**Product: three-finger concentric pneumatic gripper, sealed**

**Who needs it and why**
- Small machine shops and robot integrators order from our catalogue to load lathes and grinders.
- Coolant and grit ruin open grippers. These users need one that keeps working in the spray.
- We expect to sell 300 a year.

**What it must do**
- Move each jaw 10 mm at 70 mm/s, all three together.
- Carry a 15 kg workpiece at 6 bar, with friction 0.1 and safety 2.
- Give at least 870 N at each jaw at 6 bar, even when regreasing is due.
- Repeat its grip position within ±0.02 mm.
- Tell the robot, at 24 V, a gripped part from a miss.

**Conditions**
- Air at 3 to 8 bar. The robot's valve has check valves that hold the pressure if the supply fails.
- Sealed to IP67.
- Regreased without leaving the robot.

**Size and mass**
- At most 80 mm high without fingers.
- Everything inside a 280 mm circle with the jaws open, sensor included.
- At most 4 kg with fingers.

**What it must fit**
- Robot adapter: three M6 threads on a 100 mm circle, bolted from the front. Two 5 mm pins, each 47.5 mm out along a bolt's line and 18 mm beside it.
- Air: G1/8 threads, 6 mm tube.
- Our push-off accessory: three 10 mm sockets on a 60 mm circle in the front face, in line with the bolts.
- First workpiece: a 2.6 kg aluminium disc, 156 mm across and 51 mm thick, its near face 120 mm from the adapter. Its rim has three pockets, 17.4 mm wide, with flat floors 75 mm from the centre, from 8.3 to 36.5 mm beyond that near face. Fingers for this disc are part of the delivery.

## Design

**What the brief means in newtons**

- A 15 kg part with friction 0.1 and safety 2 needs 15 × 9.81 × 2 / 0.1 = 2,943 N, or 981 N a jaw.
- The worst load comes at 8 bar with fresh grease. I take 1,300 N at each pad.
- The pads meet the disc 142.5 mm from the robot face and the jaw axes lie at 46 mm. The lever is 96.5 mm, and each jaw must resist 125 N m of tilt.

**Decisions**

1. **One piston drives all three jaws.** Three separate cylinders would each need 981 / 0.6 = 1,635 mm², a 46 mm bore, and still need a linkage to keep the jaws centred. One central piston with a three-armed wedge drives and centres them at once.

2. **The wedge slopes at 45° and the bore is 90 mm.**
   - On the closing side, π/4 × (90² − 22²) × 0.6 = 3,589 N, or 1,196 N a jaw before friction. I estimate 985 N greased and 870 N with spent grease.
   - An 80 mm bore would carry only about 11.7 kg.
   - A ramp 30° from the piston's axis would give 1.7 times the force, but needs 17.3 mm of piston travel. That adds 7.3 mm to both the cylinder and the wedge's room, about 85 mm in all, over the 80 mm limit.

3. **The piston is dished to save height.**
   - The cylinder roof lies at 34 mm: base 8.5, spigot 4, reserve 1, piston 10.5, stroke 10.
   - The stem bush hangs 7.5 mm below the roof into the dish, with 0.5 mm to spare at the top of the stroke.
   - Add a 5 mm roof and 29 mm for guides and wedge, and the housing ends at 68 mm.
   - The 1 mm reserve under the gripping piston takes up play and finger bending.

4. **Hooks pull as well as push.** Each wedge arm is a T, 14 mm wide and 6 mm thick, in a sloping T-slot of its slide. At 8 bar the face load is 1,595 × √2 = 2,256 N. The contact is shortest near the open end, about 7.6 × 6.4 mm, which gives 46 MPa on case-hardened steel.

5. **Each jaw is two pieces: a T-slide inside and a round jaw outside.** A single rectangular slide would need a special seal with corners where it leaves the body. A 35 mm round jaw takes a stock lip seal. Two pins and three M5 screws join it to the slide.

6. **The end plate's bore carries the tilt.**
   - With the jaw open, only 7.5 mm of it lies in the plain bore, and the supports are about 49 mm apart. 125 / 0.049 gives about 2.6 kN, or 10 MPa on 35 × 7.5 mm.
   - A 38 mm pilot passes this load into the arm, so the plate's four M4 screws needn't locate it.

7. **The fingers are stiff in the grip direction.** The shank is 17 mm wide and 20.5 mm thick. Just above its root fillets, 1,300 × 64.5 / (17 × 20.5² / 6) = 70 MPa, low for 7075-T6 with its fatigue strength of about 160 MPa. The pads close to 75 mm from the centre and open to 85 mm, which clears the disc's rim by 7 mm.

8. **The wedge chamber is sealed, but breathes.**
   - The moving jaws and stem change its volume by 3 × 9.6 − 3.8 = 25 cm³ a stroke. Closed off, it would pump coolant past the lips.
   - An M5 port vents it through an open tube, 3 m at most, to a dry place.
   - A sponge gasket seals the top cover, and O-rings seal the end plates and jaw screws.

9. **Air runs inside the body.** Both G1/8 ports sit on one flat. Port A leads down through the base cover to the room under the piston and opens the jaws. Port B leads through the roof and closes them. Opening at 70 mm/s takes 0.445 l/s at 7 bar absolute, 3.1 l/s of free air, through drillings as narrow as 3 mm. With only the robot's check valves, a torn hose would drop the part, so a pilot check valve with a hand vent sits right in port B. A tee in hose A feeds its pilot, which frees the trapped air when the jaws are to open.

10. **The sensor stands beside one finger.** Set radially behind the open finger, it would reach 112 + 1 + 22 + 4 = 139 mm, with no room for its lead inside the 140 mm radius. An upright M8 inductive sensor looks across 1 mm at the head of a steel M5 screw in the finger. Its slotted bracket lets it be set along the stroke. Directly under the gripping target it would stay on when a part is missed, as the jaws then close only 1 mm further. It therefore stands 3 mm further out, where that last 1 mm should switch it off.

11. **The bolts pass through ledges between the arms.** Their M6 heads sit at 50 mm height, within reach from the front. The three accessory sockets lie outside the gasket, so they stay open without breaking the seal.

**Making 300 a year**

At this volume no casting or forging die is called for.

- Housing, end plates, fingers: milled 7075-T6; the fingers are clear anodised, the rest hard anodised. All three guides are cut in one clamping.
- Base cover, piston: turned and milled 7075-T6; only the cover is anodised.
- Wedge: milled and turned 16MnCr5, case-hardened, ground, hard-chromed.
- Slides: milled 16MnCr5, case-hardened and ground. The joint face is ground from a gauge in the T-slot, so that the jaws centre alike.
- Round jaws: turned 420 stainless, induction-hardened, ground.
- Stem bush: turned phosphor bronze.
- Top cover, sensor bracket: laser-cut 304; the bracket is bent once.
- Gasket: die-cut FKM sponge.
- Bought: FKM seals and O-rings, PTFE guide ring, fittings, pilot check valve with its tube and tee, sensor, pins and screws. The jaw, end plate and finger screws are class 12.9, the piston screw 10.9.

**Putting it together**

1. Fit the stem seal in the bush and press the bush into the roof from below.
2. Push in the greased slides from the arm ends and leave them 14 mm short of the gripping position.
3. Lower the wedge. Its hooks drop into the slides' open mouths, and pushed home it draws them in.
4. Fit the piston from below with one M8 screw, then the base cover.
5. Screw on the round jaws, then slide the end plates over them.
6. Lay in the gasket and fit the top cover, fittings, check valve and name plate.
7. Add the fingers, bracket, sensor and target.
8. Join the check valve's pilot tube to hose A with the tee, and tie the sensor lead to the air hoses at the wrist.

For service, nine screws free the top cover with the gripper still on the robot. Set down the part, shut off the air, vent both hoses and open the hand vent at port B first, as trapped air can still move the jaws.

**Check against the brief**

| Target | Verdict |
|---|---|
| 10 mm a jaw | Met: 10 mm, plus 1 mm of closing reserve |
| 70 mm/s | To be tested, with the check valve in port B |
| 15 kg, safety 2 | Missed at the pads on a smooth rim: safety 1.9, or 1.7 with spent grease. The jaws themselves, when greased, carry 3 × 985 × 0.1 / 2 = 148 N, just enough. The disc's pockets hold it by form. The wedge must be steepened to 38° from the piston's axis, for (870 − 60) / tan 38° = 1,037 N a pad with spent grease, which is only 6% over the 981 N needed and must be measured. At 8 bar the pads then take about 1,660 N, so the hooks' overlap with the jaws open, stresses and air flow must be worked again |
| 870 N a jaw | Estimated at 870 N with no margin, or 870 / tan 38° = 1,114 N with the steeper wedge; to be tested |
| ±0.02 mm | To be tested |
| Grip or miss, 24 V | To be tested, with the sensor 3 mm further out than its target |
| 3 to 8 bar | To be tested. The stresses worked above, at 8 bar, are low; those in the jaw and finger screws, which carry the tilt too, must still be worked out |
| IP67 | To be tested |
| Regreasing on the robot | Met for the hooks, whose upper ends lie bare under the top cover; whether enough reaches the guides beneath the slides and the end plates' bores is to be tested |
| 80 mm high | Met: 70.5 mm over the screw heads; the steeper wedge adds 2 × (11 / tan 38° − 11) = 6.2 mm, which makes 76.7 mm |
| 280 mm circle | Met: about 245 mm, over the bracket |
| 4 kg | Met on the estimate as drawn: 3.5 kg. The steeper wedge's 6.2 mm of housing adds up to π/4 × 12.6² × 0.62 × 2.81 = 217 g, about 3.7 kg in all, to be confirmed on its model |
| Adapter, air, accessory | Met: 6.6 mm holes on 100 mm, 5 mm pin holes at 47.5 and 18 mm; G1/8 for 6 mm tube; 10 mm sockets on 60 mm |
| Disc | Not yet met: pads of 17 × 28 mm enter pockets of 17.4 × 28.2 mm, but lie flush with the far wall, at 46 + 110.5 = 156.5 mm. The fingers must lose 0.1 mm to share the play, and about 3.1 mm more once the steeper wedge lifts the jaws |
| 300 a year | Machining from solid needs no dies; the machine hours for six a week must still be added up |

**Trade-offs I accept**

- Long fingers tilt the jaws, and the extra friction costs about 60 N at each pad.
- No spring backs up the grip. It depends on check valves and on tight seals.
- Nothing reports open jaws.
- The vent must never be plugged, and its far end must stay dry.
- The mounting heads have only about 30 mm² of seat each, loaded to about 290 MPa at 9 N m.

**Still open**

- How long the seals hold 15 kg on the air trapped behind the check valve must be tested.
- The model that follows still has the 45° wedge and the fingers not yet shortened.
- The steeper wedge holds up its release.

design.py (build123d, millimetres) builds the pieces and their assembly, and ends with product, the parts list, where each made piece names the folder of its shop programs. Its other words: bodies: what moves as one, the first standing still; joins: how the copies of a body hold; joints: a tree, each at 0 in the pose drawn; flexible: thin and springy; stops: copies that meet at the end of a range; loops: pins that close a linkage; cables: drawn only; order: each copy with the way it comes from, and how far; show: about six seconds of the product at work; stands: false if it is held, hung or bolted down; mounted: what a wall, door or bench holds; along: threaded on before the wire is fixed; prop: only held or worked on; yearly: how many are made in a year; spec: the ratings, loads, sizes and flows of such a product; drives: what moves each axis; tools: tool points with their payload. Part 1 of 2:

FILE: design.py
"""Sealed three-jaw concentric pneumatic gripper: a 90 mm piston drives three jaws 10 mm through 45 degree hooks."""
import math

from build123d import *


# Heights are from the robot face. On an arm or a flat, the first size runs outward and the second across.
ARMS = (0, 120, 240)
FLATS = (60, 180, 300)
HEADING = 90  # the first arm points to the back
SENSOR_ARM, PORT_FLAT, LABEL_FLAT = ARMS[1], FLATS[0], FLATS[1]
STROKE, RESERVE = 10, 1  # the reserve under the gripping piston takes up play, tolerances and the fingers' bending
LEAD_IN, BREAK = 0.5, 0.3
G18 = 9.728  # the major diameter of G1/8, ISO 228
PITCH = {4: 0.7, 5: 0.8, 8: 1.25, G18: 0.907}
TAP_DRILL = {4: 3.3, 5: 4.2, 8: 6.8, G18: 8.8}
CLEARANCE = {4: 4.3, 5: 5.5, 6: 6.6, 8: 8.4}
TAP_RUNOUT, SHORT_RUNOUT = 3, 1.5
PIN_PRESS, PIN_SLIP = 0.01, 0.03  # an m6 dowel's two holes lie this far under and over its size
CLOCK_PIN_D, CLOCK_PIN_L, CLOCK_PIN_DEPTH, CLOCK_PLAY = 2.5, 6, 3.5, 0.1  # beside a pilot, which does the locating
CORD, CORD_GROOVE_W, CORD_GROOVE_DEPTH = 1.5, 2, 1.15  # static O-rings, squeezed 23%

# Body
BASE_T, BASE_CHAMFER, TOP = 8.5, 0.7, 68
BODY_D, FLAT_R, ARM_FLAT_R = 126, 56, 58
LEDGE_D, LEDGE_LOW, LEDGE_TOP, LEDGE_CHAMFER = 139, 36.5, 50, 0.7
JAW_Z, ARM_W, ARM_H, ARM_CORNER = 46, 47, 44, 3
ARM_LOW = JAW_Z - ARM_H / 2
ARM_END = 65  # the seam to the end plate
CREASE_R, VALLEY_R, VALLEY_FILLET = 51, 41, 10
GROOVE_W, GROOVE_ROOT = 12, 51
MOUNT_R = 50  # three ISO 4762 M6 bolts, class 8.8 at 9 N m, to the robot's adapter
MOUNT_CHAMFER = 0.2  # no more than the fillet under a head needs, which leaves it 30 mm2 of seat
ROBOT_PIN_D, ROBOT_PIN_AT, ROBOT_PIN_DEPTH = 5, (47.5, 18), 6  # H7 holes for the adapter's ISO 2338 pins
BASE_PIN_D, BASE_PIN_AT, BASE_PIN_L, BASE_PIN_DEPTH = 5, (47.5, -18), 10, 5.5
BASE_SCREW_AT, BASE_SCREW_L, BASE_SCREW_SUNK, BASE_THREAD = (52, 14.5), 16, 1.5, 11
EJECTOR_R, EJECTOR_D, EJECTOR_DEPTH = 30, 10, 12
LABEL_L, LABEL_H, LABEL_Z, LABEL_T = 24.5, 9.5, 36, 0.3

# Cylinder
BORE, BORE_LEAD = 90, 0.8
SPIGOT_D, SPIGOT_H, SPIGOT_GROOVE_Z = BORE - 0.06, 4, 9.5
RECESS_D, RECESS_FLOOR = 82, 4
PISTON_Z = BASE_T + SPIGOT_H + RESERVE
PISTON_D, PISTON_T, PISTON_LAND_D, PISTON_LAND_H = BORE - 0.3, 10, 50, 0.5
ROOF = PISTON_Z + PISTON_T + PISTON_LAND_H + STROKE
HUB_D, HUB_H, DISH_D, PILOT_DEPTH = 40, 7.5, 37, 2.5
WEAR_Z, WEAR_W, WEAR_ROOT = 1.2, 2.6, 87
SEAL_Z, SEAL_W, SEAL_ROOT, SEAL_CORD = 4.9, 4, 85, 3
STEM_D, STEM_PLAY, STEM_THREAD, PISTON_SCREW_L = 22, 0.09, 14.5, 20  # pressing closes the bush by 0.03, and the stem's chrome takes 0.02
STEM_PIN_R, STEM_RING_D = 8.5, 12
BUSH_D, BUSH_PRESS, BUSH_L, BUSH_FLANGE_D, BUSH_FLANGE_T = 30, 0.06, 4.8, 34, 7.5
ROD_SEAL_D, ROD_SEAL_W, ROD_SEAL_Z = 28, 3, -6

# Airways: G1/8 to ISO 228 for opening (A) and closing (B), M5 to vent or purge the wedge chamber
PORT_D, PORT_THREAD, AIRWAY_D = G18, 7, 3
PORT_A, PORT_B, PORT_PURGE = (-20, 17), (20, 36.5), (-8, 43)
DOWN_A_R, DOWN_B_R, DOWN_B_D, DOWN_B_DEPTH, PURGE_END_R, PURGE_THREAD = 47, 36.5, 4, 5, 19, 5
CROSS_Z, CROSS_END_R, PLUG_THREAD, PORT_RING_D = 4.5, 34, 5, 7

# T-guides and the opening above them
GUIDE_W, GUIDE_FLOOR, GUIDE_ROOF, GUIDE_END = 30, 39, 52, 51
GUIDE_PLAY = 0.08  # hard anodising leaves 0.055; with guides within 0.02 and slides within 0.005, any slide runs in any guide
SLOT_W, SLOT_END, SLOT_CORNER, SLOT_ROOT = 20, 57, 5, 15
JAW_ROOM_D = 36
GASKET_LINE, GASKET_GROOVE_W, GASKET_GROOVE_DEPTH = 2.25, 2.5, 1.4  # the groove's middle from the opening: it has a wall on both sides
GASKET_W, GASKET_T = 2, 2  # sponge, squeezed 30%: soft enough for the thin cover's free tips

# Wedge and slides
RAMP_ANGLE, RAMP_R = 45, 27  # the pulling face of a hook crosses the jaw axis at this radius
HOOK_W, HOOK_T, WEB_W, LIP_T = 14, 6, 7, 6
RAMP_PLAY = 0.1
SIDE_PLAY, WEB_PLAY, LIP_ROOM = 0.2, 0.3, 0.5
WEDGE_Z, WEDGE_H, WEDGE_R, WEDGE_ROOT, WEDGE_CORNER = 40.5, 17, 34, 20, 1
STEM_L = WEDGE_Z - PISTON_Z
SLIDE_L, SLIDE_TOP, NECK_W, NECK_CHAMFER, SLIDE_THREAD = 45, 15, SLOT_W - 0.4, 1.5, 8
NOSE_END, NOSE_LEAD = 14, 1  # the nose ends square to the slope, this far up it: the T-slot's mouth opens upward
HOOK_ENTRY = 14  # with the slides this far out, give or take 1.2, the hooks drop straight into those mouths

# Round jaws and end plates
JAW_D, JAW_L, JAW_FACE, JAW_CHAMFER = 35, 24.5, 81.5, 1
JAW_PLAY = 0.08  # in the end plate's bore, the jaw's outer bearing; hard anodising leaves 0.055
JAW_BACK = JAW_FACE - JAW_L
JAW_SCREWS, JAW_SCREW_L, JAW_CBORE_D, JAW_CBORE_DEPTH = ((-8.8, 1.2), (8.8, 1.2), (0, 10.3)), 25, 9, 5.5
SCREW_RING_D, SCREW_RING_DEPTH, SCREW_CORD = 8, 0.8, 1  # an O-ring shuts each screw hole off from the wedge chamber
JOINT_PINS, JOINT_PIN_D, JOINT_PIN_L, JOINT_PIN_DEPTH = ((-3.5, -3.5), (3.5, -3.5)), 4, 10, 5.5
FINGER_GRID, FINGER_THREAD = (16.5, 19), 9
FINGER_PINS, FINGER_PIN_D, FINGER_PIN_L, FINGER_PIN_DEPTH = ((0, 0), (0, -9.5)), 5, 12, 6.5
FINGER_SLOT_L = 5.6  # the finger takes its second pin in a slot, which frees the pitch
PLATE_T, PLATE_GRID, PLATE_CBORE_D, PLATE_THREAD = 15, (38, 35), 7.6, 9
PLATE_SCREW_TIP = ARM_END - 7
PLATE_SCREW_L = {1: 16, -1: 12}  # upper and lower row
WIPER_D, WIPER_W, WIPER_MOUTH_D, WIPER_LIP = 41, 3, 38, 1.5
PLATE_PILOT_D, PLATE_PILOT_H, PLATE_RECESS_DEPTH = 38, 3, 3.5  # the pilot passes the jaw's side load into the arm
PLATE_PILOT_PLAY = 0.07  # hard anodising of both leaves 0.02
PLATE_PIN_AT = (-20.5, 11.5)

# Top cover
COVER_T, COVER_TIP, COVER_W, COVER_CREASE, COVER_VALLEY, COVER_CORNER, COVER_HOLE_D = 1, 61, 30, 52, 37, 3, 10.5
COVER_SCREW_AT, COVER_INNER_R, COVER_SCREW_L, COVER_THREAD = (37, 16.5), 20.5, 8, 8.5

# Fingers, from the jaw axis and the jaw's face
FINGER_T, FINGER_TOP, FINGER_BEVEL, FINGER_CHAMFER = 20.5, 110.5, 7, 0.8
FOOT_W, FOOT_LOW, FOOT_TOP, FOOT_CORNER, SHANK_W, SHANK_FILLET = 37, -15.5, 26, 4, 17, 6
PAD_T, PAD_H = 6.5, 28
FINGER_CBORE_D, FINGER_CBORE_DEPTH, FINGER_SCREW_L = 10, 7.5, 20
TARGET_AT, TARGET_THREAD, TARGET_L, TARGET_HEAD = (9.5, 19.5), 15, 55, 38
WORK_D, WORK_H, WORK_Z, WORK_CHAMFER = 156, 51, 120, 2.5

# Sensor and its bracket
BRACKET_T, BRACKET_R, SHELF_Z = 2, (56, 113), 50.2
BEND_R = 2  # one thickness
SHELF_IN, SHELF_OUT, SHELF_CORNER, SENSOR_SLOT_W, SENSOR_SLOT_END = 31, 49, 2, 8.5, 3
TAB_L, TAB_TOP, TAB_CORNER, TAB_SLOT_W, TAB_SLOT_L = 20, 66.5, 3.5, 4.5, 16
BRACKET_SCREW_R, BRACKET_SCREW_L, BRACKET_THREAD = (60.5, 69.5), 6, 5.5
BRACKET_SCREW_Z = 59
SENSOR_D, SENSOR_L, SENSOR_TOP, SENSOR_NUT_T = 8, 22, 60.25, 4  # the nuts set it 1 under the target's head
SENSOR_SET = 3  # further out than the gripping target, so that a miss drops it out
SENSOR_AT = (JAW_FACE + TARGET_AT[0] + SENSOR_SET, (SHELF_IN + SHELF_OUT) / 2)
COLLAR_D, COLLAR_L, LEAD_D = 4, 4, 2.8
PLUG_AT = (-20, 90, 4.5)

UP = (Align.CENTER, Align.CENTER, Align.MIN)
DOWN = (Align.CENTER, Align.CENTER, Align.MAX)
OUTWARD = Plane.YZ.location
INWARD = OUTWARD * Rot(0, 180, 0)
SIDEWAYS = Rot(-90, 0, 0)
UNDER = Rot(180, 0, 0)


def turned(angle, x, y):
    c, s = math.cos(math.radians(angle)), math.sin(math.radians(angle))
    return (x * c - y * s, x * s + y * c)


def around(angles, x, y=0, mirrored=False):
    return [turned(a, x, side * y) for a in angles for side in ((-1, 1) if mirrored else (1,))]


def grid(width, height):
    return [(i * width / 2, j * height / 2) for j in (1, -1) for i in (-1, 1)]


MOUNT_HOLES = around(FLATS, MOUNT_R)
ROBOT_PINS = around(FLATS[1:], *ROBOT_PIN_AT)
BASE_PIN = turned(LABEL_FLAT, *BASE_PIN_AT)
BASE_SCREWS = around(ARMS, *BASE_SCREW_AT, mirrored=True)
COVER_SCREWS = around(ARMS, *COVER_SCREW_AT, mirrored=True) + around(FLATS, COVER_INNER_R)
EJECTOR_SEATS = around(FLATS, EJECTOR_R)
DOWN_A = turned(PORT_FLAT, DOWN_A_R, PORT_A[0])
DOWN_B = turned(PORT_FLAT, DOWN_B_R, PORT_B[0])


def on_flat(angle, across, height, r=FLAT_R):
    return Rot(0, 0, angle) * Pos(r, across, height) * OUTWARD


def plate_seat(row):
    """How far a corner screw's head bears from the back of its end plate."""
    return PLATE_SCREW_TIP + PLATE_SCREW_L[1 if row > 0 else -1] - ARM_END


def hole(d, depth, lead=0):
    Cylinder(d / 2, depth, align=DOWN, mode=Mode.SUBTRACT)
    if lead:
        Cone(d / 2, d / 2 + lead, lead, align=DOWN, mode=Mode.SUBTRACT)


def tapped(d, depth, runout=TAP_RUNOUT):
    hole(d, depth)
    hole(TAP_DRILL[d], depth + runout)


def edge_chamfer(size, length):
    """Chamfers a square edge that lies along x, and runs out at both ends."""
    Box(length, size * math.sqrt(2), size * math.sqrt(2), rotation=(45, 0, 0), mode=Mode.SUBTRACT)


def half_section(points, plane=Plane.XZ):
    with BuildSketch(plane) as section:
        with BuildLine():
            Polyline(*points, close=True)
        make_face()
    return section.sketch


def three_armed(points):
    """All corners of an outline from the half of one arm: (outward, across, radius), from the valley to the tip."""
    arm = [(x, -y, r) for x, y, r in points] + list(reversed(points[1:]))
    return [(*turned(a, x, y), r) for a in ARMS for x, y, r in arm]


def star(width, reach, corner, root):
    return three_armed([(width / 2 * math.tan(math.radians(30)), width / 2, root), (reach, width / 2, corner)])


def rounded_polygon(corners):
    with BuildSketch() as outline:
        Polygon(*[c[:2] for c in corners], align=None)
        for x, y, r in corners:
            if r:
                fillet(outline.vertices().sort_by_distance((x, y, 0))[0], r)
    return outline.sketch


def slot_corners(grown):
    return star(SLOT_W + 2 * grown, SLOT_END + grown, SLOT_CORNER + grown, SLOT_ROOT - grown)


def slot_outline(grown=0):
    return rounded_polygon(slot_corners(grown))


def gasket_band(width):
    return slot_outline(GASKET_LINE + width / 2) - slot_outline(GASKET_LINE - width / 2)


def guide_outline(reach, width=GUIDE_W):
    return rounded_polygon(star(width, reach, 0, 0))


def flatted_circle(d, arm_flat):
    with BuildSketch() as outline:
        Circle(d / 2)
        for r, start in ((arm_flat, ARMS[0]), (FLAT_R, FLATS[0])):
            with PolarLocations(r, 3, start):
                Rectangle(d, d, align=(Align.MIN, Align.CENTER), mode=Mode.SUBTRACT)
    return outline.sketch


def body_outline():
    with BuildSketch() as outline:
        add(flatted_circle(BODY_D, ARM_FLAT_R))
        with PolarLocations(GROOVE_ROOT + GROOVE_W, 3):
            SlotOverall(2 * GROOVE_W, GROOVE_W, mode=Mode.SUBTRACT)
    return outline.sketch


def crown_outline():
    return rounded_polygon(three_armed([(*turned(FLATS[0], VALLEY_R, 0), VALLEY_FILLET), (CREASE_R, ARM_W / 2, 0), (ARM_END, ARM_W / 2, 0)]))


def cover_outline():
    return rounded_polygon(three_armed([(*turned(FLATS[0], COVER_VALLEY, 0), VALLEY_FILLET), (COVER_CREASE, COVER_W / 2, VALLEY_FILLET), (COVER_TIP, COVER_W / 2, COVER_CORNER)]))


def wedge_outline():
    return rounded_polygon(star(HOOK_W, WEDGE_R, WEDGE_CORNER, WEDGE_ROOT))


def finger_outline():
    side = [(FOOT_W / 2 - FOOT_CORNER, FOOT_LOW), (FOOT_W / 2, FOOT_LOW + FOOT_CORNER), (FOOT_W / 2, FOOT_TOP - FOOT_CORNER),
            (FOOT_W / 2 - FOOT_CORNER, FOOT_TOP), (SHANK_W / 2, FOOT_TOP), (SHANK_W / 2, FINGER_TOP - FINGER_CHAMFER), (SHANK_W / 2 - FINGER_CHAMFER, FINGER_TOP)]
    with BuildSketch() as outline:
        Polygon(*side, *[(-x, y) for x, y in reversed(side)], align=None)
        with Locations(*[(s * (SHANK_W + SHANK_FILLET) / 2, FOOT_TOP + SHANK_FILLET / 2) for s in (-1, 1)]):
            Rectangle(SHANK_FILLET, SHANK_FILLET)
        with Locations(*[(s * (SHANK_W / 2 + SHANK_FILLET), FOOT_TOP + SHANK_FILLET) for s in (-1, 1)]):
            Circle(SHANK_FILLET, mode=Mode.SUBTRACT)
    return outline.sketch


def pad_outline():
    with BuildSketch() as outline:
        add(finger_outline())
        with Locations((0, FINGER_TOP - PAD_H)):
            Rectangle(2 * FOOT_W, FINGER_TOP - FOOT_LOW, align=(Align.CENTER, Align.MAX), mode=Mode.SUBTRACT)
    return outline.sketch


def finger_slot():
    with BuildSketch() as outline:
        with Locations(FINGER_PINS[1]):
            SlotOverall(FINGER_SLOT_L, FINGER_PIN_D + PIN_SLIP, rotation=90)
    return outline.sketch


def ramp(x, z):
    """The pulling face of a hook through (x, z): its z points up and outward, its x down the slope."""
    return Pos(x, 0, z) * Rot(0, RAMP_ANGLE, 0)


SLIDE_RAMP = ramp(RAMP_R - JAW_BACK, 0)
WEDGE_RAMP = ramp(RAMP_R, JAW_Z - WEDGE_Z)
RAMP_RUN = 70


def make_housing():
    with BuildPart() as housing:
        # Lower body, ledge and crown
        extrude(Pos(Z=BASE_T) * body_outline(), ARM_LOW - BASE_T)
        chamfer(housing.edges().group_by(Axis.Z)[0], BREAK)
        extrude(Pos(Z=ARM_LOW) * flatted_circle(BODY_D, ARM_FLAT_R), LEDGE_LOW - ARM_LOW)
        extrude(Pos(Z=LEDGE_LOW) * flatted_circle(LEDGE_D, ARM_END), LEDGE_TOP - LEDGE_LOW)
        chamfer([housing.edges().sort_by_distance((x, y, LEDGE_TOP))[0] for x, y in around(FLATS, FLAT_R)], LEDGE_CHAMFER)
        extrude(Pos(Z=LEDGE_TOP) * crown_outline(), TOP - LEDGE_TOP)
        rim = housing.edges().group_by(Axis.Z)[-1]
        fillet([e for e in rim if e.center().project_to_plane(Plane.XY).length < ARM_END - 1], ARM_CORNER)
        with BuildSketch(*[Plane(on_flat(a, 0, JAW_Z, ARM_END)) for a in ARMS]):
            RectangleRounded(ARM_W, ARM_H, ARM_CORNER)
            Rectangle(ARM_W, ARM_H, align=(Align.CENTER, Align.MAX), mode=Mode.INTERSECT)
        extrude(amount=ARM_FLAT_R - ARM_END)
        # Cylinder and the seat of the stem bush
        with Locations(Pos(Z=BASE_T) * UNDER):
            hole(BORE, ROOF - BASE_T, BORE_LEAD)
        with Locations(Pos(Z=ROOF) * UNDER):
            hole(BUSH_D, GUIDE_FLOOR - ROOF, LEAD_IN)
        # T-guides, the gasket's groove, the rooms of the round jaws and the end plates' seats
        extrude(Pos(Z=GUIDE_FLOOR) * slot_outline(), TOP - GUIDE_FLOOR, mode=Mode.SUBTRACT)
        extrude(Pos(Z=GUIDE_FLOOR) * guide_outline(GUIDE_END), GUIDE_ROOF - GUIDE_FLOOR, mode=Mode.SUBTRACT)
        extrude(Pos(Z=TOP) * gasket_band(GASKET_GROOVE_W), -GASKET_GROOVE_DEPTH, mode=Mode.SUBTRACT)
        with BuildSketch(*[Plane(on_flat(a, 0, (GUIDE_FLOOR + GUIDE_ROOF) / 2, GUIDE_END)) for a in ARMS]):
            Rectangle(GUIDE_W + 2 * LEAD_IN, GUIDE_ROOF - GUIDE_FLOOR + 2 * LEAD_IN)
        extrude(amount=-LEAD_IN, taper=45, mode=Mode.SUBTRACT)
        with Locations(*[on_flat(a, 0, JAW_Z, ARM_END) for a in ARMS]):
            hole(JAW_ROOM_D, ARM_END - GUIDE_END)
            hole(PLATE_PILOT_D, PLATE_RECESS_DEPTH, BREAK)
            with Locations(PLATE_PIN_AT):
                hole(CLOCK_PIN_D - PIN_PRESS, CLOCK_PIN_DEPTH, BREAK)
            with Locations(*grid(*PLATE_GRID)):
                tapped(4, PLATE_THREAD)
        # Holes from above
        with Locations(*[(x, y, TOP) for x, y in COVER_SCREWS]):
            tapped(4, COVER_THREAD)
        with Locations(*[(x, y, TOP) for x, y in EJECTOR_SEATS]):
            hole(EJECTOR_D, EJECTOR_DEPTH)
        with Locations(*[(x, y, LEDGE_TOP) for x, y in MOUNT_HOLES]):
            hole(CLEARANCE[6], LEDGE_TOP - BASE_T, MOUNT_CHAMFER)
        # Holes from below
        with Locations(*[Pos(x, y, BASE_T) * UNDER for x, y in BASE_SCREWS]):
            tapped(5, BASE_THREAD)
        with Locations(Pos(*BASE_PIN, BASE_T) * UNDER):
            hole(BASE_PIN_D - PIN_PRESS, BASE_PIN_DEPTH, BREAK)
        with Locations(Pos(*DOWN_A, BASE_T) * UNDER):
            hole(PORT_RING_D, CORD_GROOVE_DEPTH)
            hole(AIRWAY_D, PORT_A[1] - BASE_T)
        with Locations(Pos(*DOWN_B, ROOF) * UNDER):
            hole(DOWN_B_D, DOWN_B_DEPTH)
        # Ports
        with Locations(on_flat(PORT_FLAT, *PORT_A), on_flat(PORT_FLAT, *PORT_B)):
            tapped(PORT_D, PORT_THREAD)
        with Locations(on_flat(PORT_FLAT, *PORT_B)):
            hole(AIRWAY_D, FLAT_R - DOWN_B_R)
        with Locations(on_flat(PORT_FLAT, *PORT_PURGE)):
            tapped(5, PURGE_THREAD, FLAT_R - PURGE_END_R - PURGE_THREAD)
        # Any arm takes the sensor bracket
        with Locations(*[Rot(0, 0, a) * Pos(BRACKET_SCREW_R[0], ARM_W / 2, BRACKET_SCREW_Z) * SIDEWAYS for a in ARMS]):
            tapped(4, BRACKET_THREAD, SHORT_RUNOUT)
        with BuildSketch(Plane(on_flat(LABEL_FLAT, 0, LABEL_Z))):
            SlotOverall(LABEL_L, LABEL_H)
        extrude(amount=-LABEL_T, mode=Mode.SUBTRACT)
    return housing.part


def base_section():
    top, root = BASE_T + SPIGOT_H, BORE / 2 - CORD_GROOVE_DEPTH
    return [(0, 0), (BODY_D / 2, 0), (BODY_D / 2, BASE_T), (SPIGOT_D / 2, BASE_T), (SPIGOT_D / 2, SPIGOT_GROOVE_Z), (root, SPIGOT_GROOVE_Z),
            (root, SPIGOT_GROOVE_Z + CORD_GROOVE_W), (SPIGOT_D / 2, SPIGOT_GROOVE_Z + CORD_GROOVE_W), (SPIGOT_D / 2, top - LEAD_IN),
            (SPIGOT_D / 2 - LEAD_IN, top), (RECESS_D / 2, top), (RECESS_D / 2, RECESS_FLOOR), (0, RECESS_FLOOR)]


BASE_CSINK_D = 2.24 * 5 + 2 * BASE_SCREW_SUNK  # for ISO 10642 M5


def make_base_cover():
    with BuildPart() as cover:
        revolve(half_section(base_section()), Axis.Z)
        extrude(body_outline(), BASE_T + SPIGOT_H, mode=Mode.INTERSECT)
        chamfer(cover.edges().group_by(Axis.Z)[0], BASE_CHAMFER)
        with Locations(*[Pos(x, y) * UNDER for x, y in BASE_SCREWS]):
            hole(CLEARANCE[5], BASE_T, (BASE_CSINK_D - CLEARANCE[5]) / 2)
        with Locations(*[Pos(x, y) * UNDER for x, y in MOUNT_HOLES]):
            hole(CLEARANCE[6], BASE_T)
        with Locations(*[Pos(x, y) * UNDER for x, y in ROBOT_PINS]):
            hole(ROBOT_PIN_D, ROBOT_PIN_DEPTH, BREAK)
        with Locations((*BASE_PIN, BASE_T)):
            hole(BASE_PIN_D + PIN_SLIP, BASE_PIN_DEPTH, BREAK)
        # Airway A, down and across into the recess
        with Locations((*DOWN_A, BASE_T)):
            hole(AIRWAY_D, BASE_T - CROSS_Z)
        with Locations(on_flat(PORT_FLAT, PORT_A[0], CROSS_Z)):
            tapped(4, PLUG_THREAD, FLAT_R - CROSS_END_R - PLUG_THREAD)
            with Locations((0, 0, CROSS_END_R - FLAT_R)):
                Cone(0, TAP_DRILL[4] / 2, 0.3 * TAP_DRILL[4], align=DOWN, mode=Mode.SUBTRACT)
    return cover.part


PISTON_CSINK_D = 2.24 * 8  # for ISO 10642 M8


def make_piston():
    r, top = PISTON_D / 2, PISTON_T + PISTON_LAND_H
    with BuildPart() as piston:
        revolve(half_section([(0, -HUB_H), (HUB_D / 2, -HUB_H), (HUB_D / 2 + HUB_H, 0), (r - LEAD_IN, 0), (r, LEAD_IN), (r, PISTON_T - LEAD_IN), (r - LEAD_IN, PISTON_T),
                              (PISTON_LAND_D / 2 + PISTON_LAND_H, PISTON_T), (PISTON_LAND_D / 2, top), (0, top)]), Axis.Z)
        for z, width, root in ((WEAR_Z, WEAR_W, WEAR_ROOT), (SEAL_Z, SEAL_W, SEAL_ROOT)):
            revolve(half_section([(root / 2, z), (r, z), (r, z + width), (root / 2, z + width)]), Axis.Z, mode=Mode.SUBTRACT)
        with Locations((0, 0, top)):
            hole(DISH_D, top - PILOT_DEPTH, LEAD_IN)
        with Locations((0, 0, PILOT_DEPTH)):
            hole(STEM_D, PILOT_DEPTH, LEAD_IN)
        hole(STEM_RING_D, CORD_GROOVE_DEPTH)
        with Locations(Pos(Z=-HUB_H) * UNDER):
            hole(CLEARANCE[8], HUB_H, (PISTON_CSINK_D - CLEARANCE[8]) / 2)
        with Locations((STEM_PIN_R, 0)):
            hole(CLOCK_PIN_D - PIN_PRESS, CLOCK_PIN_DEPTH, BREAK)
    return piston.part


def make_stem_bush():
    r = (BUSH_D + BUSH_PRESS) / 2
    with BuildPart() as bush:
        revolve(half_section([(STEM_D / 2 + LEAD_IN, -BUSH_FLANGE_T), (BUSH_FLANGE_D / 2 - LEAD_IN, -BUSH_FLANGE_T), (BUSH_FLANGE_D / 2, LEAD_IN - BUSH_FLANGE_T),
                              (BUSH_FLANGE_D / 2, 0), (r, 0), (r, BUSH_L - LEAD_IN), (r - LEAD_IN, BUSH_L), (STEM_D / 2 + LEAD_IN, BUSH_L),
                              (STEM_D / 2, BUSH_L - LEAD_IN), (STEM_D / 2, LEAD_IN - BUSH_FLANGE_T)]), Axis.Z)
        with Locations((0, 0, ROD_SEAL_Z + ROD_SEAL_W)):
            hole(ROD_SEAL_D, ROD_SEAL_W)
    return bush.part


def make_wedge():
    with BuildPart() as wedge:
        extrude(wedge_outline(), WEDGE_H)
        ramps = [Rot(0, 0, a) * WEDGE_RAMP for a in ARMS]
        # Pushing faces, and a groove in each side for the slide's lips
        with Locations(*[at * Pos(Z=HOOK_T) for at in ramps]):
            Box(RAMP_RUN, 2 * HOOK_W, WEDGE_H, align=UP, mode=Mode.SUBTRACT)
        with Locations(*[at * Pos(Y=side * (WEB_W + HOOK_W) / 2) for at in ramps for side in (-1, 1)]):
            Box(RAMP_RUN, HOOK_W, LIP_T + LIP_ROOM, align=DOWN, mode=Mode.SUBTRACT)
        Cylinder((STEM_D - STEM_PLAY) / 2, STEM_L, align=DOWN)
        chamfer(wedge.edges().sort_by(Axis.Z)[0], LEAD_IN)
        with Locations(Pos(Z=-STEM_L) * UNDER):
            tapped(8, STEM_THREAD)
            with Locations((STEM_PIN_R, 0)):
                hole(CLOCK_PIN_D + CLOCK_PLAY, CLOCK_PIN_DEPTH, BREAK)
    return wedge.part


SLIDE_W = GUIDE_W - GUIDE_PLAY
SLIDE_LOW, SLIDE_SHOULDER = GUIDE_FLOOR - JAW_Z + GUIDE_PLAY / 2, GUIDE_ROOF - JAW_Z - GUIDE_PLAY / 2


def make_slide():
    side = [(SLIDE_W / 2 - LEAD_IN, SLIDE_LOW), (SLIDE_W / 2, SLIDE_LOW + LEAD_IN), (SLIDE_W / 2, SLIDE_SHOULDER - LEAD_IN), (SLIDE_W / 2 - LEAD_IN, SLIDE_SHOULDER),
            (NECK_W / 2, SLIDE_SHOULDER), (NECK_W / 2, SLIDE_TOP - NECK_CHAMFER), (NECK_W / 2 - NECK_CHAMFER, SLIDE_TOP)]
    with BuildPart() as slide:
        extrude(half_section([*side, *[(-y, z) for y, z in reversed(side)]], Plane.YZ), SLIDE_L, dir=(-1, 0, 0))
        # Sloping nose, with a lead-in on each flank; its square end leads the shoulders in
        with Locations(SLIDE_RAMP * Pos(Z=-LIP_T)):
            Box(RAMP_RUN, 2 * GUIDE_W, SLIDE_L, align=DOWN, mode=Mode.SUBTRACT)
            with Locations(*[(0, s * SLIDE_W / 2) for s in (-1, 1)]):
                edge_chamfer(NOSE_LEAD, RAMP_RUN)
        with Locations(SLIDE_RAMP * Pos(X=-NOSE_END)):
            Box(RAMP_RUN, 2 * GUIDE_W, SLIDE_L, align=(Align.MAX, Align.CENTER, Align.CENTER), mode=Mode.SUBTRACT)
        # The T-slot for the hook
        with Locations(SLIDE_RAMP * Pos(Z=HOOK_T + RAMP_PLAY)):
            Box(RAMP_RUN, HOOK_W + 2 * SIDE_PLAY, HOOK_T + 2 * RAMP_PLAY, align=DOWN, mode=Mode.SUBTRACT)
            Box(RAMP_RUN, WEB_W + 2 * WEB_PLAY, SLIDE_L, align=DOWN, mode=Mode.SUBTRACT)
        with Locations(OUTWARD):
            with Locations(*JAW_SCREWS):
                tapped(5, SLIDE_THREAD)
            with Locations(*JOINT_PINS):
                hole(JOINT_PIN_D + PIN_SLIP, JOINT_PIN_DEPTH, BREAK)
    return slide.part


def make_round_jaw():
    with BuildPart() as jaw:
        with BuildSketch(Plane.YZ):
            Circle((JAW_D - JAW_PLAY) / 2)
        extrude(amount=JAW_L)
        chamfer(jaw.edges().filter_by(GeomType.CIRCLE), JAW_CHAMFER)
        with Locations(Pos(X=JAW_L) * OUTWARD):
            with Locations(*JAW_SCREWS):
                hole(JAW_CBORE_D, JAW_CBORE_DEPTH)
                hole(CLEARANCE[5], JAW_L)
            with Locations(*grid(*FINGER_GRID)):
                tapped(5, FINGER_THREAD)
            with Locations(*FINGER_PINS):
                hole(FINGER_PIN_D - PIN_PRESS, FINGER_PIN_DEPTH, BREAK)
        with Locations(*[Pos(0, y, z) * INWARD for y, z in JOINT_PINS]):
            hole(JOINT_PIN_D - PIN_PRESS, JOINT_PIN_DEPTH, BREAK)
        with Locations(*[Pos(0, y, z) * INWARD for y, z in JAW_SCREWS]):
            hole(SCREW_RING_D, SCREW_RING_DEPTH)
    return jaw.part


PLATE_SPIGOT_D = PLATE_PILOT_D - PLATE_PILOT_PLAY


def make_end_plate():
    with BuildPart() as plate:
        with BuildSketch(Plane.YZ):
            RectangleRounded(ARM_W, ARM_H, ARM_CORNER)
        extrude(amount=PLATE_T)
        chamfer(plate.edges().group_by(Axis.X)[-1], BREAK)
        # The pilot, with the O-ring's groove round its root, the bore and the clocking pin's hole
        with Locations(INWARD):
            hole(PLATE_SPIGOT_D + 2 * CORD_GROOVE_W, CORD_GROOVE_DEPTH)
        with BuildSketch(Plane.YZ.offset(CORD_GROOVE_DEPTH)):
            Circle(PLATE_SPIGOT_D / 2)
        extrude(amount=-CORD_GROOVE_DEPTH - PLATE_PILOT_H)
        chamfer(plate.edges().group_by(Axis.X)[0], LEAD_IN)
        with Locations(Pos(X=-PLATE_PILOT_H) * INWARD):
            hole(JAW_D, PLATE_PILOT_H + PLATE_T, LEAD_IN)
        with Locations(Pos(0, *PLATE_PIN_AT) * INWARD):
            hole(CLOCK_PIN_D + CLOCK_PLAY, CLOCK_PIN_DEPTH, BREAK)
        with Locations(Pos(X=PLATE_T) * OUTWARD):
            hole(WIPER_MOUTH_D, WIPER_LIP, BREAK)
            with Locations((0, 0, -WIPER_LIP)):
                hole(WIPER_D, WIPER_W)
            for y, z in grid(*PLATE_GRID):
                with Locations((y, z)):
                    hole(PLATE_CBORE_D, PLATE_T - plate_seat(z), BREAK)
                    hole(CLEARANCE[4], PLATE_T)
        with Locations(Pos(BRACKET_SCREW_R[1] - ARM_END, ARM_W / 2, BRACKET_SCREW_Z - JAW_Z) * SIDEWAYS):
            tapped(4, BRACKET_THREAD, SHORT_RUNOUT)
    return plate.part


def make_finger():
    with BuildPart() as finger:
        extrude(Plane.YZ * finger_outline(), FINGER_T, dir=(1, 0, 0))
        extrude(Plane.YZ * pad_outline(), PAD_T, dir=(-1, 0, 0))
        faces = finger.faces().sort_by(Axis.X)
        chamfer(faces[0].edges() + faces[-1].edges(), FINGER_CHAMFER)
        extrude(half_section([(FINGER_T, FINGER_TOP - FINGER_BEVEL), (FINGER_T, FINGER_TOP), (FINGER_T - FINGER_BEVEL, FINGER_TOP)]), SHANK_W, both=True, mode=Mode.SUBTRACT)
        with Locations(*[Pos(FINGER_T - FINGER_BEVEL / 2, s * SHANK_W / 2, FINGER_TOP - FINGER_BEVEL / 2) * Rot(0, 45, 0) for s in (-1, 1)]):
            edge_chamfer(FINGER_CHAMFER, 2 * FINGER_BEVEL)
        with Locations(Pos(X=FINGER_T) * OUTWARD):
            with Locations(*grid(*FINGER_GRID)):
                hole(FINGER_CBORE_D, FINGER_CBORE_DEPTH)
                hole(CLEARANCE[5], FINGER_T)
        with Locations(Pos(0, *FINGER_PINS[0]) * INWARD):
            hole(FINGER_PIN_D + PIN_SLIP, FINGER_PIN_DEPTH, BREAK)
        extrude(Plane.YZ * finger_slot(), FINGER_PIN_DEPTH, dir=(1, 0, 0), mode=Mode.SUBTRACT)
        chamfer(finger.edges(Select.LAST).group_by(Axis.X)[0], BREAK)
        with Locations(Pos(TARGET_AT[0], FOOT_W / 2, TARGET_AT[1]) * SIDEWAYS):
            tapped(5, TARGET_THREAD)
        with Locations(Pos(TARGET_AT[0], -FOOT_W / 2, TARGET_AT[1]) * SIDEWAYS * UNDER):
            hole(CLEARANCE[5], FOOT_W - TARGET_THREAD)
    return finger.part


def make_top_cover():
    with BuildPart() as cover:
        extrude(cover_outline(), COVER_T)
        with Locations(*[(x, y, COVER_T) for x, y in COVER_SCREWS]):
            hole(CLEARANCE[4], COVER_T)
        with Locations(*[(x, y, COVER_T) for x, y in EJECTOR_SEATS]):
            hole(COVER_HOLE_D, COVER_T)
    return cover.part


def make_cover_gasket():
    with BuildPart() as gasket:
        extrude(gasket_band(GASKET_W), GASKET_T)
    return gasket.part


# The bracket's origin: its inner end, on the arm's side, at the shelf's underside
SHELF_L, TAB_H = BRACKET_R[1] - BRACKET_R[0], TAB_TOP - SHELF_Z
SHELF_Y = (SHELF_IN - ARM_W / 2, SHELF_OUT - ARM_W / 2)
BEND_OUT = BEND_R + BRACKET_T


def shelf_outline(start):
    """The shelf with its neck, which begins at y = start."""
    with BuildSketch() as outline:
        Polygon((0, start), (TAB_L, start), (TAB_L, SHELF_Y[0]), (SHELF_L, SHELF_Y[0]), (SHELF_L, SHELF_Y[1]), (0, SHELF_Y[1]), align=None)
        fillet([v for v in outline.vertices() if v.Y > start + 1], SHELF_CORNER)
        with Locations((SHELF_L / 2, sum(SHELF_Y) / 2)):
            SlotOverall(SHELF_L - 2 * SENSOR_SLOT_END, SENSOR_SLOT_W, mode=Mode.SUBTRACT)
    return outline.sketch


def tab_outline():
    with BuildSketch() as outline:
        with Locations((0, BEND_OUT)):
            Rectangle(TAB_L, TAB_H - BEND_OUT, align=Align.MIN)
        fillet(outline.vertices().group_by(Axis.Y)[-1], TAB_CORNER)
        with Locations((TAB_L / 2, BRACKET_SCREW_Z - SHELF_Z)):
            SlotOverall(TAB_SLOT_L, TAB_SLOT_W, mode=Mode.SUBTRACT)
    return outline.sketch


def make_sensor_bracket():
    with BuildPart() as bracket:
        extrude(shelf_outline(BEND_OUT), BRACKET_T)
        with BuildSketch(Plane.YZ):
            with Locations((BEND_OUT, BEND_OUT)):
                Circle(BEND_OUT)
                Circle(BEND_R, mode=Mode.SUBTRACT)
            Rectangle(BEND_OUT, BEND_OUT, align=Align.MIN, mode=Mode.INTERSECT)
        extrude(amount=TAB_L)
        extrude(Plane.XZ * tab_outline(), BRACKET_T, dir=(0, 1, 0))
    return bracket.part


# Bought pieces

def hex_socket(across_flats, depth, z):
    with BuildSketch(Plane.XY.offset(z)) as socket:
        RegularPolygon(across_flats / 2, 6, major_radius=False, rotation=30)
    extrude(socket.sketch, -depth, mode=Mode.SUBTRACT)


def shank(d, length):
    return [(0, -length), (0.38 * d, -length), (d / 2, 0.12 * d - length)]


def make_cap_screw(d, length, head=None):
    head_d, head_h, key = head or {4: (7, 4, 3), 5: (8.5, 5, 4)}[d]
    with BuildPart() as screw:
        revolve(half_section([*shank(d, length), (d / 2, 0), (head_d / 2, 0), (head_d / 2, 0.9 * head_h), (head_d / 2 - 0.1 * head_h, head_h), (0, head_h)]), Axis.Z)
        hex_socket(key, max(0.55 * head_h, 1.5), head_h)
    return screw.part


def make_countersunk_screw(d, length):
    with BuildPart() as screw:
        revolve(half_section([*shank(d, length), (d / 2, -0.62 * d), (1.12 * d, 0), (0, 0)]), Axis.Z)
        hex_socket({5: 3, 8: 5}[d], 0.44 * d, 0)
    return screw.part


def make_set_screw(d, length):
    with BuildPart() as screw:
        revolve(half_section([*shank(d, length), (d / 2, 0), (0, 0)]), Axis.Z)
        hex_socket(d / 2, 0.39 * d, 0)
    return screw.part


def make_thin_nut(d, across_flats, height):
    r, edge = across_flats / 2, height / 5
    with BuildPart() as nut:
        with BuildSketch():
            RegularPolygon(r, 6, major_radius=False)
        extrude(amount=height)
        revolve(half_section([(d / 2, 0), (r, 0), (1.16 * r, edge), (1.16 * r, height - edge), (r, height), (d / 2, height)]), Axis.Z, mode=Mode.INTERSECT)
    return nut.part


def make_pin(d, length):
    with BuildPart() as pin:
        Cylinder(d / 2, length, align=UP)
        chamfer(pin.edges().filter_by(GeomType.CIRCLE), d / 10)
    return pin.part


def make_o_ring(bore, cord):
    with BuildPart() as ring:
        Torus((bore + cord) / 2, cord / 2)
    return ring.part


def make_wear_ring():
    with BuildPart() as ring:
        revolve(half_section([(WEAR_ROOT / 2, 0.05), (BORE / 2 - 0.02, 0.05), (BORE / 2 - 0.02, WEAR_W - 0.05), (WEAR_ROOT / 2, WEAR_W - 0.05)]), Axis.Z, 358)
    return ring.part


def make_stem_seal():
    """A U-cup, drawn free: its lips face the cylinder and press on stem and groove."""
    inner, outer, high = STEM_D / 2, ROD_SEAL_D / 2, ROD_SEAL_W
    with BuildPart() as seal:
        revolve(half_section([(inner + 0.2, high), (inner - 0.3, 0.5), (inner + 0.6, 0.3), ((inner + outer) / 2, 1.6), (outer - 0.6, 0.3), (outer + 0.3, 0.5), (outer - 0.2, high)]), Axis.Z)
    return seal.part


def make_jaw_seal():
    """A sealing lip in the groove and a wiping lip in the plate's mouth, drawn free."""
    inner, outer, mouth = JAW_D / 2, WIPER_D / 2, WIPER_MOUTH_D / 2
    with BuildPart() as seal:
        revolve(half_section([(inner + 0.2, WIPER_W), (inner - 0.3, 0.5), (inner + 0.6, 0.3), ((inner + outer) / 2, 1.4), (outer - 0.6, 0.3), (outer + 0.3, 0.5), (outer - 0.2, WIPER_W),
                              (mouth - 0.1, WIPER_W), (mouth - 0.1, WIPER_W + 0.6), (inner - 0.2, WIPER_W + 0.9)]), Axis.Z)
    return seal.part


def make_fitting(thread_d, thread_l, across_flats, length, tube, bore):
    with BuildPart() as fitting:
        with BuildSketch():
            RegularPolygon(across_flats / 2, 6, major_radius=False)
        extrude(amount=0.4 * length)
        Cylinder(across_flats / 2 - 0.5, length - 2.5, align=UP)
        Cylinder(tube / 2 + 1, length, align=UP)
        with Locations((0, 0, length)):
            Cylinder(across_flats / 2 - 0.5, 1.2, align=DOWN)
        Cylinder(thread_d / 2, thread_l, align=DOWN)
        with Locations((0, 0, length)):
            hole(tube, length - 2)
            hole(bore, length + thread_l)
    return fitting.part


def make_check_valve(thread_d, thread_l, across_flats, length, tube, bore):
    """The supply's tube enters at the side, the pilot's at the end, and the hand vent faces the front."""
    ring, reach = 14, 17
    with BuildPart() as valve:
        Cylinder(across_flats / 2 + 0.5, ring, align=UP)
        with BuildSketch(Plane.XY.offset(ring)):
            RegularPolygon(across_flats / 2, 6, major_radius=False)
        extrude(amount=0.3 * length)
        Cylinder(across_flats / 2 - 0.5, length, align=UP)
        Cylinder(thread_d / 2, thread_l, align=DOWN)
        with Locations(Pos(Z=ring / 2) * OUTWARD):
            Cylinder(tube / 2 + 2.5, reach, align=UP)
        with Locations(Pos(Z=ring / 2) * SIDEWAYS):
            Cylinder(2, 10, align=UP)
        with Locations((0, 0, length)):
            hole(tube, length - ring - 4)
        with Locations(Pos(Z=ring / 2) * OUTWARD * Pos(Z=reach)):
            hole(tube, reach - 5)
            hole(bore - 1, reach)
        with Locations(Pos(Z=-thread_l) * UNDER):
            hole(bore, thread_l + ring / 2 + bore / 2)
    return valve.part


def make_sensor():
    with BuildPart() as sensor:
        Cylinder(SENSOR_D / 2, SENSOR_L, align=DOWN)
        chamfer(sensor.edges().filter_by(GeomType.CIRCLE), LEAD_IN)
    return sensor.part


def make_sensor_collar():
    with BuildPart() as collar:
        Cylinder(COLLAR_D / 2, COLLAR_L, align=DOWN)
    return collar.part


def make_sensor_plug():
    with BuildPart() as plug:
        revolve(half_section([(0, 0), (2.5, 0), (3, 8), (4.5, 10), (4.5, 27), (4, 27), (4, 34), (2.8, 34), (2.8, 28), (0, 28)]), Axis.Z)
        with Locations((-1.7, 0, 28), (1.7, 0, 28), (0, 1.7, 28)):
            Cylinder(0.5, 5, align=UP)
    return plug.part


def make_name_plate():
    with BuildPart() as plate:
        with BuildSketch():
            SlotOverall(LABEL_L - 0.4, LABEL_H - 0.4)
        extrude(amount=LABEL_T)
    return plate.part


def make_workpiece():
    """A disc whose rim the pads reach into."""
    with BuildPart() as disc:
        Cylinder(WORK_D / 2, WORK_H, align=UP)
        chamfer(disc.edges().filter_by(GeomType.CIRCLE), WORK_CHAMFER)
        # Three pockets, whose floors the pads grip
        with Locations(*[on_flat(a, 0, JAW_Z + FINGER_TOP - WORK_Z, JAW_FACE - PAD_T) for a in ARMS]):
            Box(SHANK_W + 0.4, PAD_H + 0.2, 2 * PAD_T, align=(Align.CENTER, Align.MAX, Align.MIN), mode=Mode.SUBTRACT)
    return disc.part


FRAME = Rot(0, 0, HEADING)
PORT_FITTING, PURGE_FITTING = (PORT_D, 5.5, 13, 15, 6, 4), (5, 3.5, 10, 17, 6, 2.6)
CHECK_VALVE = (PORT_D, 5.5, 13, 28, 6, 4)


def on_arm(angle, r, across=0, up=0):
    return FRAME * Rot(0, 0, angle) * Pos(r, across, JAW_Z + up)


def at_height(z, xy=(0, 0)):
    return FRAME * Pos(*xy, z)

SENSOR_FACE = on_arm(SENSOR_ARM, *SENSOR_AT, SENSOR_TOP - JAW_Z)
TARGET = on_arm(SENSOR_ARM, JAW_FACE + TARGET_AT[0], 0, TARGET_AT[1]) * SIDEWAYS

if __name__ == "__main__":
    slide, round_jaw, end_plate, finger, jaw_seal = make_slide(), make_round_jaw(), make_end_plate(), make_finger(), make_jaw_seal()
    base_screw, cover_screw = make_countersunk_screw(5, BASE_SCREW_L), make_cap_screw(4, COVER_SCREW_L, (7, 1.5, 2))
    jaw_screw, finger_screw, bracket_screw = make_cap_screw(5, JAW_SCREW_L), make_cap_screw(5, FINGER_SCREW_L), make_cap_screw(4, BRACKET_SCREW_L)
    upper_screw, lower_screw = make_cap_screw(4, PLATE_SCREW_L[1]), make_cap_screw(4, PLATE_SCREW_L[-1])
    joint_pin, finger_pin, clock_pin = make_pin(JOINT_PIN_D, JOINT_PIN_L), make_pin(FINGER_PIN_D, FINGER_PIN_L), make_pin(CLOCK_PIN_D, CLOCK_PIN_L)
    screw_ring = make_o_ring(6, SCREW_CORD)
    plate_ring, air_fitting, sensor_nut = make_o_ring(PLATE_PILOT_D, CORD), make_fitting(*PORT_FITTING), make_thin_nut(SENSOR_D, 13, SENSOR_NUT_T)
    assembly = Compound(children=[
        FRAME * make_housing(),  # Housing-1
        FRAME * make_base_cover(),  # Base cover-1
        *[at_height(BASE_SCREW_SUNK, xy) * UNDER * base_screw for xy in BASE_SCREWS],  # Base screw
        at_height(BASE_T - BASE_PIN_L / 2, BASE_PIN) * make_pin(BASE_PIN_D, BASE_PIN_L),  # Base pin-1
        at_height(SPIGOT_GROOVE_Z + CORD_GROOVE_W / 2) * make_o_ring(87.5, CORD),  # Base O-ring-1
        at_height(BASE_T + CORD_GROOVE_DEPTH / 2, DOWN_A) * make_o_ring(4, CORD),  # Airway O-ring-1
        FRAME * on_flat(PORT_FLAT, PORT_A[0], CROSS_Z) * make_set_screw(4, 4),  # Airway plug-1
        FRAME * on_flat(PORT_FLAT, *PORT_A) * air_fitting,  # Air fitting-1
        FRAME * on_flat(PORT_FLAT, *PORT_B) * make_check_valve(*CHECK_VALVE),  # Check valve-1
        FRAME * on_flat(PORT_FLAT, *PORT_PURGE) * make_fitting(*PURGE_FITTING),  # Purge fitting-1
        at_height(ROOF) * make_stem_bush(),  # Stem bush-1
        at_height(ROOF + ROD_SEAL_Z) * make_stem_seal(),  # Stem seal-1
        at_height(PISTON_Z) * make_piston(),  # Piston-1
        at_height(PISTON_Z + SEAL_Z + SEAL_W / 2) * make_o_ring(84.5, SEAL_CORD),  # Piston seal-1
        at_height(PISTON_Z + WEAR_Z) * make_wear_ring(),  # Wear ring-1
        at_height(PISTON_Z - CORD_GROOVE_DEPTH / 2) * make_o_ring(9, CORD),  # Stem O-ring-1
        at_height(PISTON_Z - CLOCK_PIN_L / 2, (STEM_PIN_R, 0)) * clock_pin,  # Stem pin-1
        at_height(PISTON_Z - HUB_H) * UNDER * make_countersunk_screw(8, PISTON_SCREW_L),  # Piston screw-1
        at_height(WEDGE_Z) * make_wedge(),  # Wedge-1
        *[on_arm(a, JAW_BACK) * slide for a in ARMS],  # Slide
        *[on_arm(a, JAW_BACK) * round_jaw for a in ARMS],  # Round jaw
        *[on_arm(a, JAW_BACK - JOINT_PIN_L / 2, *p) * OUTWARD * joint_pin for a in ARMS for p in JOINT_PINS],  # Joint pin
        *[on_arm(a, JAW_BACK + SCREW_RING_DEPTH / 2, *p) * OUTWARD * screw_ring for a in ARMS for p in JAW_SCREWS],  # Screw O-ring
        *[on_arm(a, JAW_FACE - JAW_CBORE_DEPTH, *p) * OUTWARD * jaw_screw for a in ARMS for p in JAW_SCREWS],  # Jaw screw
        *[on_arm(a, ARM_END) * end_plate for a in ARMS],  # End plate
        *[on_arm(a, ARM_END - CLOCK_PIN_L / 2, *PLATE_PIN_AT) * OUTWARD * clock_pin for a in ARMS],  # Plate pin
        *[on_arm(a, ARM_END + PLATE_T - WIPER_LIP - WIPER_W) * OUTWARD * jaw_seal for a in ARMS],  # Jaw seal
        *[on_arm(a, ARM_END + CORD_GROOVE_DEPTH / 2) * OUTWARD * plate_ring for a in ARMS],  # Plate O-ring
        *[on_arm(a, ARM_END + plate_seat(1), *p) * OUTWARD * upper_screw for a in ARMS for p in grid(*PLATE_GRID)[:2]],  # Upper plate screw
        *[on_arm(a, ARM_END + plate_seat(-1), *p) * OUTWARD * lower_screw for a in ARMS for p in grid(*PLATE_GRID)[2:]],  # Lower plate screw
        at_height(TOP - GASKET_GROOVE_DEPTH) * make_cover_gasket(),  # Cover gasket-1
        at_height(TOP) * make_top_cover(),  # Top cover-1
        *[at_height(TOP + COVER_T, xy) * cover_screw for xy in COVER_SCREWS],  # Cover screw
        FRAME * on_flat(LABEL_FLAT, 0, LABEL_Z, FLAT_R - LABEL_T) * make_name_plate(),  # Name plate-1
        *[on_arm(a, JAW_FACE) * finger for a in ARMS],  # Finger
        *[on_arm(a, JAW_FACE - FINGER_PIN_L / 2, *p) * OUTWARD * finger_pin for a in ARMS for p in FINGER_PINS],  # Finger pin
        *[on_arm(a, JAW_FACE + FINGER_T - FINGER_CBORE_DEPTH, *p) * OUTWARD * finger_screw for a in ARMS for p in grid(*FINGER_GRID)],  # Finger screw
        TARGET * Pos(Z=TARGET_HEAD) * make_cap_screw(5, TARGET_L),  # Target screw-1
        TARGET * Pos(Z=FOOT_W / 2) * Rot(0, 0, 30) * make_thin_nut(5, 8, 2.5),  # Target nut-1
        on_arm(SENSOR_ARM, BRACKET_R[0], ARM_W / 2, SHELF_Z - JAW_Z) * make_sensor_bracket(),  # Sensor bracket-1
        *[on_arm(SENSOR_ARM, r, ARM_W / 2 + BRACKET_T, BRACKET_SCREW_Z - JAW_Z) * SIDEWAYS * bracket_screw for r in BRACKET_SCREW_R],  # Bracket screw
        SENSOR_FACE * make_sensor(),  # Sensor-1
        SENSOR_FACE * Pos(Z=-SENSOR_L) * make_sensor_collar(),  # Sensor collar-1
        *[SENSOR_FACE * Pos(Z=z - SENSOR_TOP) * sensor_nut for z in (SHELF_Z + BRACKET_T, SHELF_Z - SENSOR_NUT_T)],  # Sensor nut
        Pos(*PLUG_AT) * OUTWARD * make_sensor_plug(),  # Sensor plug-1
        at_height(WORK_Z) * make_workpiece(),  # Workpiece-1
    ])


def spot(place):
    return [round(v, 3) for v in place.position]


def way(angle, up=0):
    return [*(round(v, 6) for v in turned(HEADING + angle, 1, 0)), up]


def copies(name, each, arm=0):
    return [f"{name}-{arm * each + k + 1}" for k in range(each)]


def step(names, direction, travel, **more):
    return {"put": names, "from": direction, "travel": travel, **more}


def male_thread(d, length, pitch=None):
    return [{"male": True, "d": d, "pitch": pitch or PITCH[d], "from": [0, 0, 0], "to": [0, 0, -length]}]


def fkm(name):
    return {"bought": name, "material": "rubber FKM", "finish": "black rubber"}


def jaw_body(k):
    target = ["Target screw-1", "Target nut-1"] if ARMS[k] == SENSOR_ARM else []
    return [f"Slide-{k + 1}", f"Round jaw-{k + 1}", f"Finger-{k + 1}", *copies("Joint pin", 2, k), *copies("Screw O-ring", 3, k), *copies("Jaw screw", 3, k), *copies("Finger pin", 2, k), *copies("Finger screw", 4, k), *target]


def arm_steps(k):
    out, n = way(ARMS[k]), k + 1
    return [
        step([f"Plate pin-{n}"], out, 15),
        {"group": f"jaw end {n}", "steps": [{"put": [f"Round jaw-{n}"]}, step(copies("Finger pin", 2, k), out, 15), step(copies("Joint pin", 2, k) + copies("Screw O-ring", 3, k), way(ARMS[k] + 180), 15)]},
        step([f"@jaw end {n}"], out, 30), step(copies("Jaw screw", 3, k), out, 35),
        {"group": f"plate {n}", "steps": [{"put": [f"End plate-{n}"]}, step([f"Jaw seal-{n}"], out, 15), step([f"Plate O-ring-{n}"], way(ARMS[k] + 180), 10)]},
        step([f"@plate {n}"], out, 30), step(copies("Upper plate screw", 2, k) + copies("Lower plate screw", 2, k), out, 30),
    ]


def finger_steps(k):
    out = way(ARMS[k])
    return [step([f"Finger-{k + 1}"], out, 20), step(copies("Finger screw", 4, k), out, 35)]


ABOVE, BELOW, SENSOR_SIDE = [0, 0, 1], [0, 0, -1], way(SENSOR_ARM + 90)
TRAVEL = [0, STROKE]
PISTON_BODY = ["Piston-1", "Wedge-1", "Piston seal-1", "Wear ring-1", "Stem O-ring-1", "Stem pin-1", "Piston screw-1"]
OPENED = {**{name: [0, 0, TRAVEL[1]] for name in PISTON_BODY}, **{name: [TRAVEL[1] * v for v in way(a)] for k, a in enumerate(ARMS) for name in jaw_body(k)}}
# Seen from the wedge as its hooks enter: the housing lies lower, and the slides stand as much further out
HOOKING = {**{name: [0, 0, -HOOK_ENTRY] for name in ("Housing-1", "Stem bush-1", "Stem seal-1")}, **{f"Slide-{k + 1}": [HOOK_ENTRY * v for v in way(a, -1)] for k, a in enumerate(ARMS)}}
PISTON_AREA = math.pi / 4 * (BORE ** 2 - STEM_D ** 2)  # the closing side
RATED_N, PEAK_N = round(0.6 * PISTON_AREA), round(0.8 * PISTON_AREA)  # at 6 and 8 bar
# Hooks, T-guides, the end plates' bores and the jaw seals take lithium grease with MoS2 (friction 0.05), renewed under the top cover every 2 million cycles.
# Cylinder and stem take pneumatic seal grease.
JAW_N = 870  # the least on each jaw's axis at 6 bar, with spent grease (0.08); greased it is 985, and the long fingers' tilt leaves 925 at a pad
PAD_PEAK_N = 1300  # at a pad, at 8 bar and freshly greased
GRIP_Z = JAW_Z + FINGER_TOP - PAD_H / 2
OLIVE = "#5f5e48 hard anodised"
SENSOR = "inductive proximity sensor M8x1, 2 mm, PNP, 24 V 100 mA, three wires, IP67"
LEAD_X, LEAD_Y, LEAD_Z = spot(SENSOR_FACE * Pos(Z=-SENSOR_L - COLLAR_L))
LEAD_RUN_X, LEAD_RUN_Z = -BODY_D / 2 - 5, ARM_LOW - 2

product = {
    "name": "Sealed three-jaw concentric pneumatic gripper",
    "yearly": 300,
    "pieces": {
        "Housing": {"folder": "housing", "material": "aluminium 7075-T6", "finish": OLIVE},
        "Base cover": {"folder": "base_cover", "material": "aluminium 7075-T6", "finish": "#3c3c3e anodised"},
        "Piston": {"folder": "piston", "material": "aluminium 7075-T6", "finish": "aluminium"},
        "Stem bush": {"folder": "stem_bush", "material": "phosphor bronze", "finish": "bronze"},
        "Wedge": {"folder": "wedge", "material": "case-hardening steel 16MnCr5", "finish": "chrome"},
        "Slide": {"folder": "slide", "material": "case-hardening steel 16MnCr5", "finish": "blackened steel"},
        "Round jaw": {"folder": "round_jaw", "material": "stainless steel 420", "finish": "stainless steel"},
        "End plate": {"folder": "end_plate", "material": "aluminium 7075-T6", "finish": OLIVE},
        "Top cover": {"folder": "top_cover", "material": "stainless steel 304", "finish": "stainless steel"},
        "Cover gasket": {"folder": "cover_gasket", "material": "foam", "finish": "black rubber"},  # closed-cell FKM sponge
        "Sensor bracket": {"folder": "sensor_bracket", "material": "stainless steel 304", "finish": "stainless steel"},
        "Finger": {"folder": "finger", "material": "aluminium 7075-T6", "finish": "clear anodised",
                   "threads": [{"male": False, "d": 5, "pitch": PITCH[5], "from": [TARGET_AT[0], FOOT_W / 2, TARGET_AT[1]], "to": [TARGET_AT[0], FOOT_W / 2 - TARGET_THREAD, TARGET_AT[1]]}]},
        # All screws go in with removable thread locker
        "Base screw": {"bought": f"ISO10642 M5x{BASE_SCREW_L}", "finish": "stainless steel"},
        "Piston screw": {"bought": f"ISO10642 M8x{PISTON_SCREW_L}"},  # class 10.9, 20 N m
        "Jaw screw": {"bought": f"ISO4762 M5x{JAW_SCREW_L}", "finish": "zinc steel"},  # class 12.9, zinc flake, 8 N m
        "Finger screw": {"bought": f"ISO4762 M5x{FINGER_SCREW_L}", "finish": "zinc steel"},  # class 12.9, zinc flake, 8 N m
        "Upper plate screw": {"bought": f"ISO4762 M4x{PLATE_SCREW_L[1]}", "finish": "zinc steel"},  # class 12.9, zinc flake, 4.5 N m
        "Lower plate screw": {"bought": f"ISO4762 M4x{PLATE_SCREW_L[-1]}", "finish": "zinc steel"},  # class 12.9, zinc flake, 4.5 N m
        "Bracket screw": {"bought": f"ISO4762 M4x{BRACKET_SCREW_L}", "finish": "stainless steel"},
        "Cover screw": {"bought": f"ultra-low-head socket screw M4x{COVER_SCREW_L}, A2", "material": "stainless steel 304", "finish": "stainless steel", "grams": 1, "threads": male_thread(4, COVER_SCREW_L)},
        "Target screw": {"bought": f"fully threaded socket cap screw M5x{TARGET_L}, 12.9, zinc flake", "material": "alloy steel 42CrMo4", "finish": "zinc steel", "grams": 9,
                         "threads": male_thread(5, TARGET_L)},  # not stainless, so that the sensor sees it at its full distance
        "Target nut": {"bought": "ISO4035 M5", "finish": "zinc steel"},
        "Airway plug": {"bought": "ISO4026 M4x4", "finish": "stainless steel"},  # fitted with thread sealant
        "Base pin": {"bought": f"ISO2338 {BASE_PIN_D}x{BASE_PIN_L}"},
        "Stem pin": {"bought": f"ISO2338 {CLOCK_PIN_D}x{CLOCK_PIN_L}"},
        "Plate pin": {"bought": f"ISO2338 {CLOCK_PIN_D}x{CLOCK_PIN_L}"},
        "Joint pin": {"bought": f"ISO2338 {JOINT_PIN_D}x{JOINT_PIN_L}"},
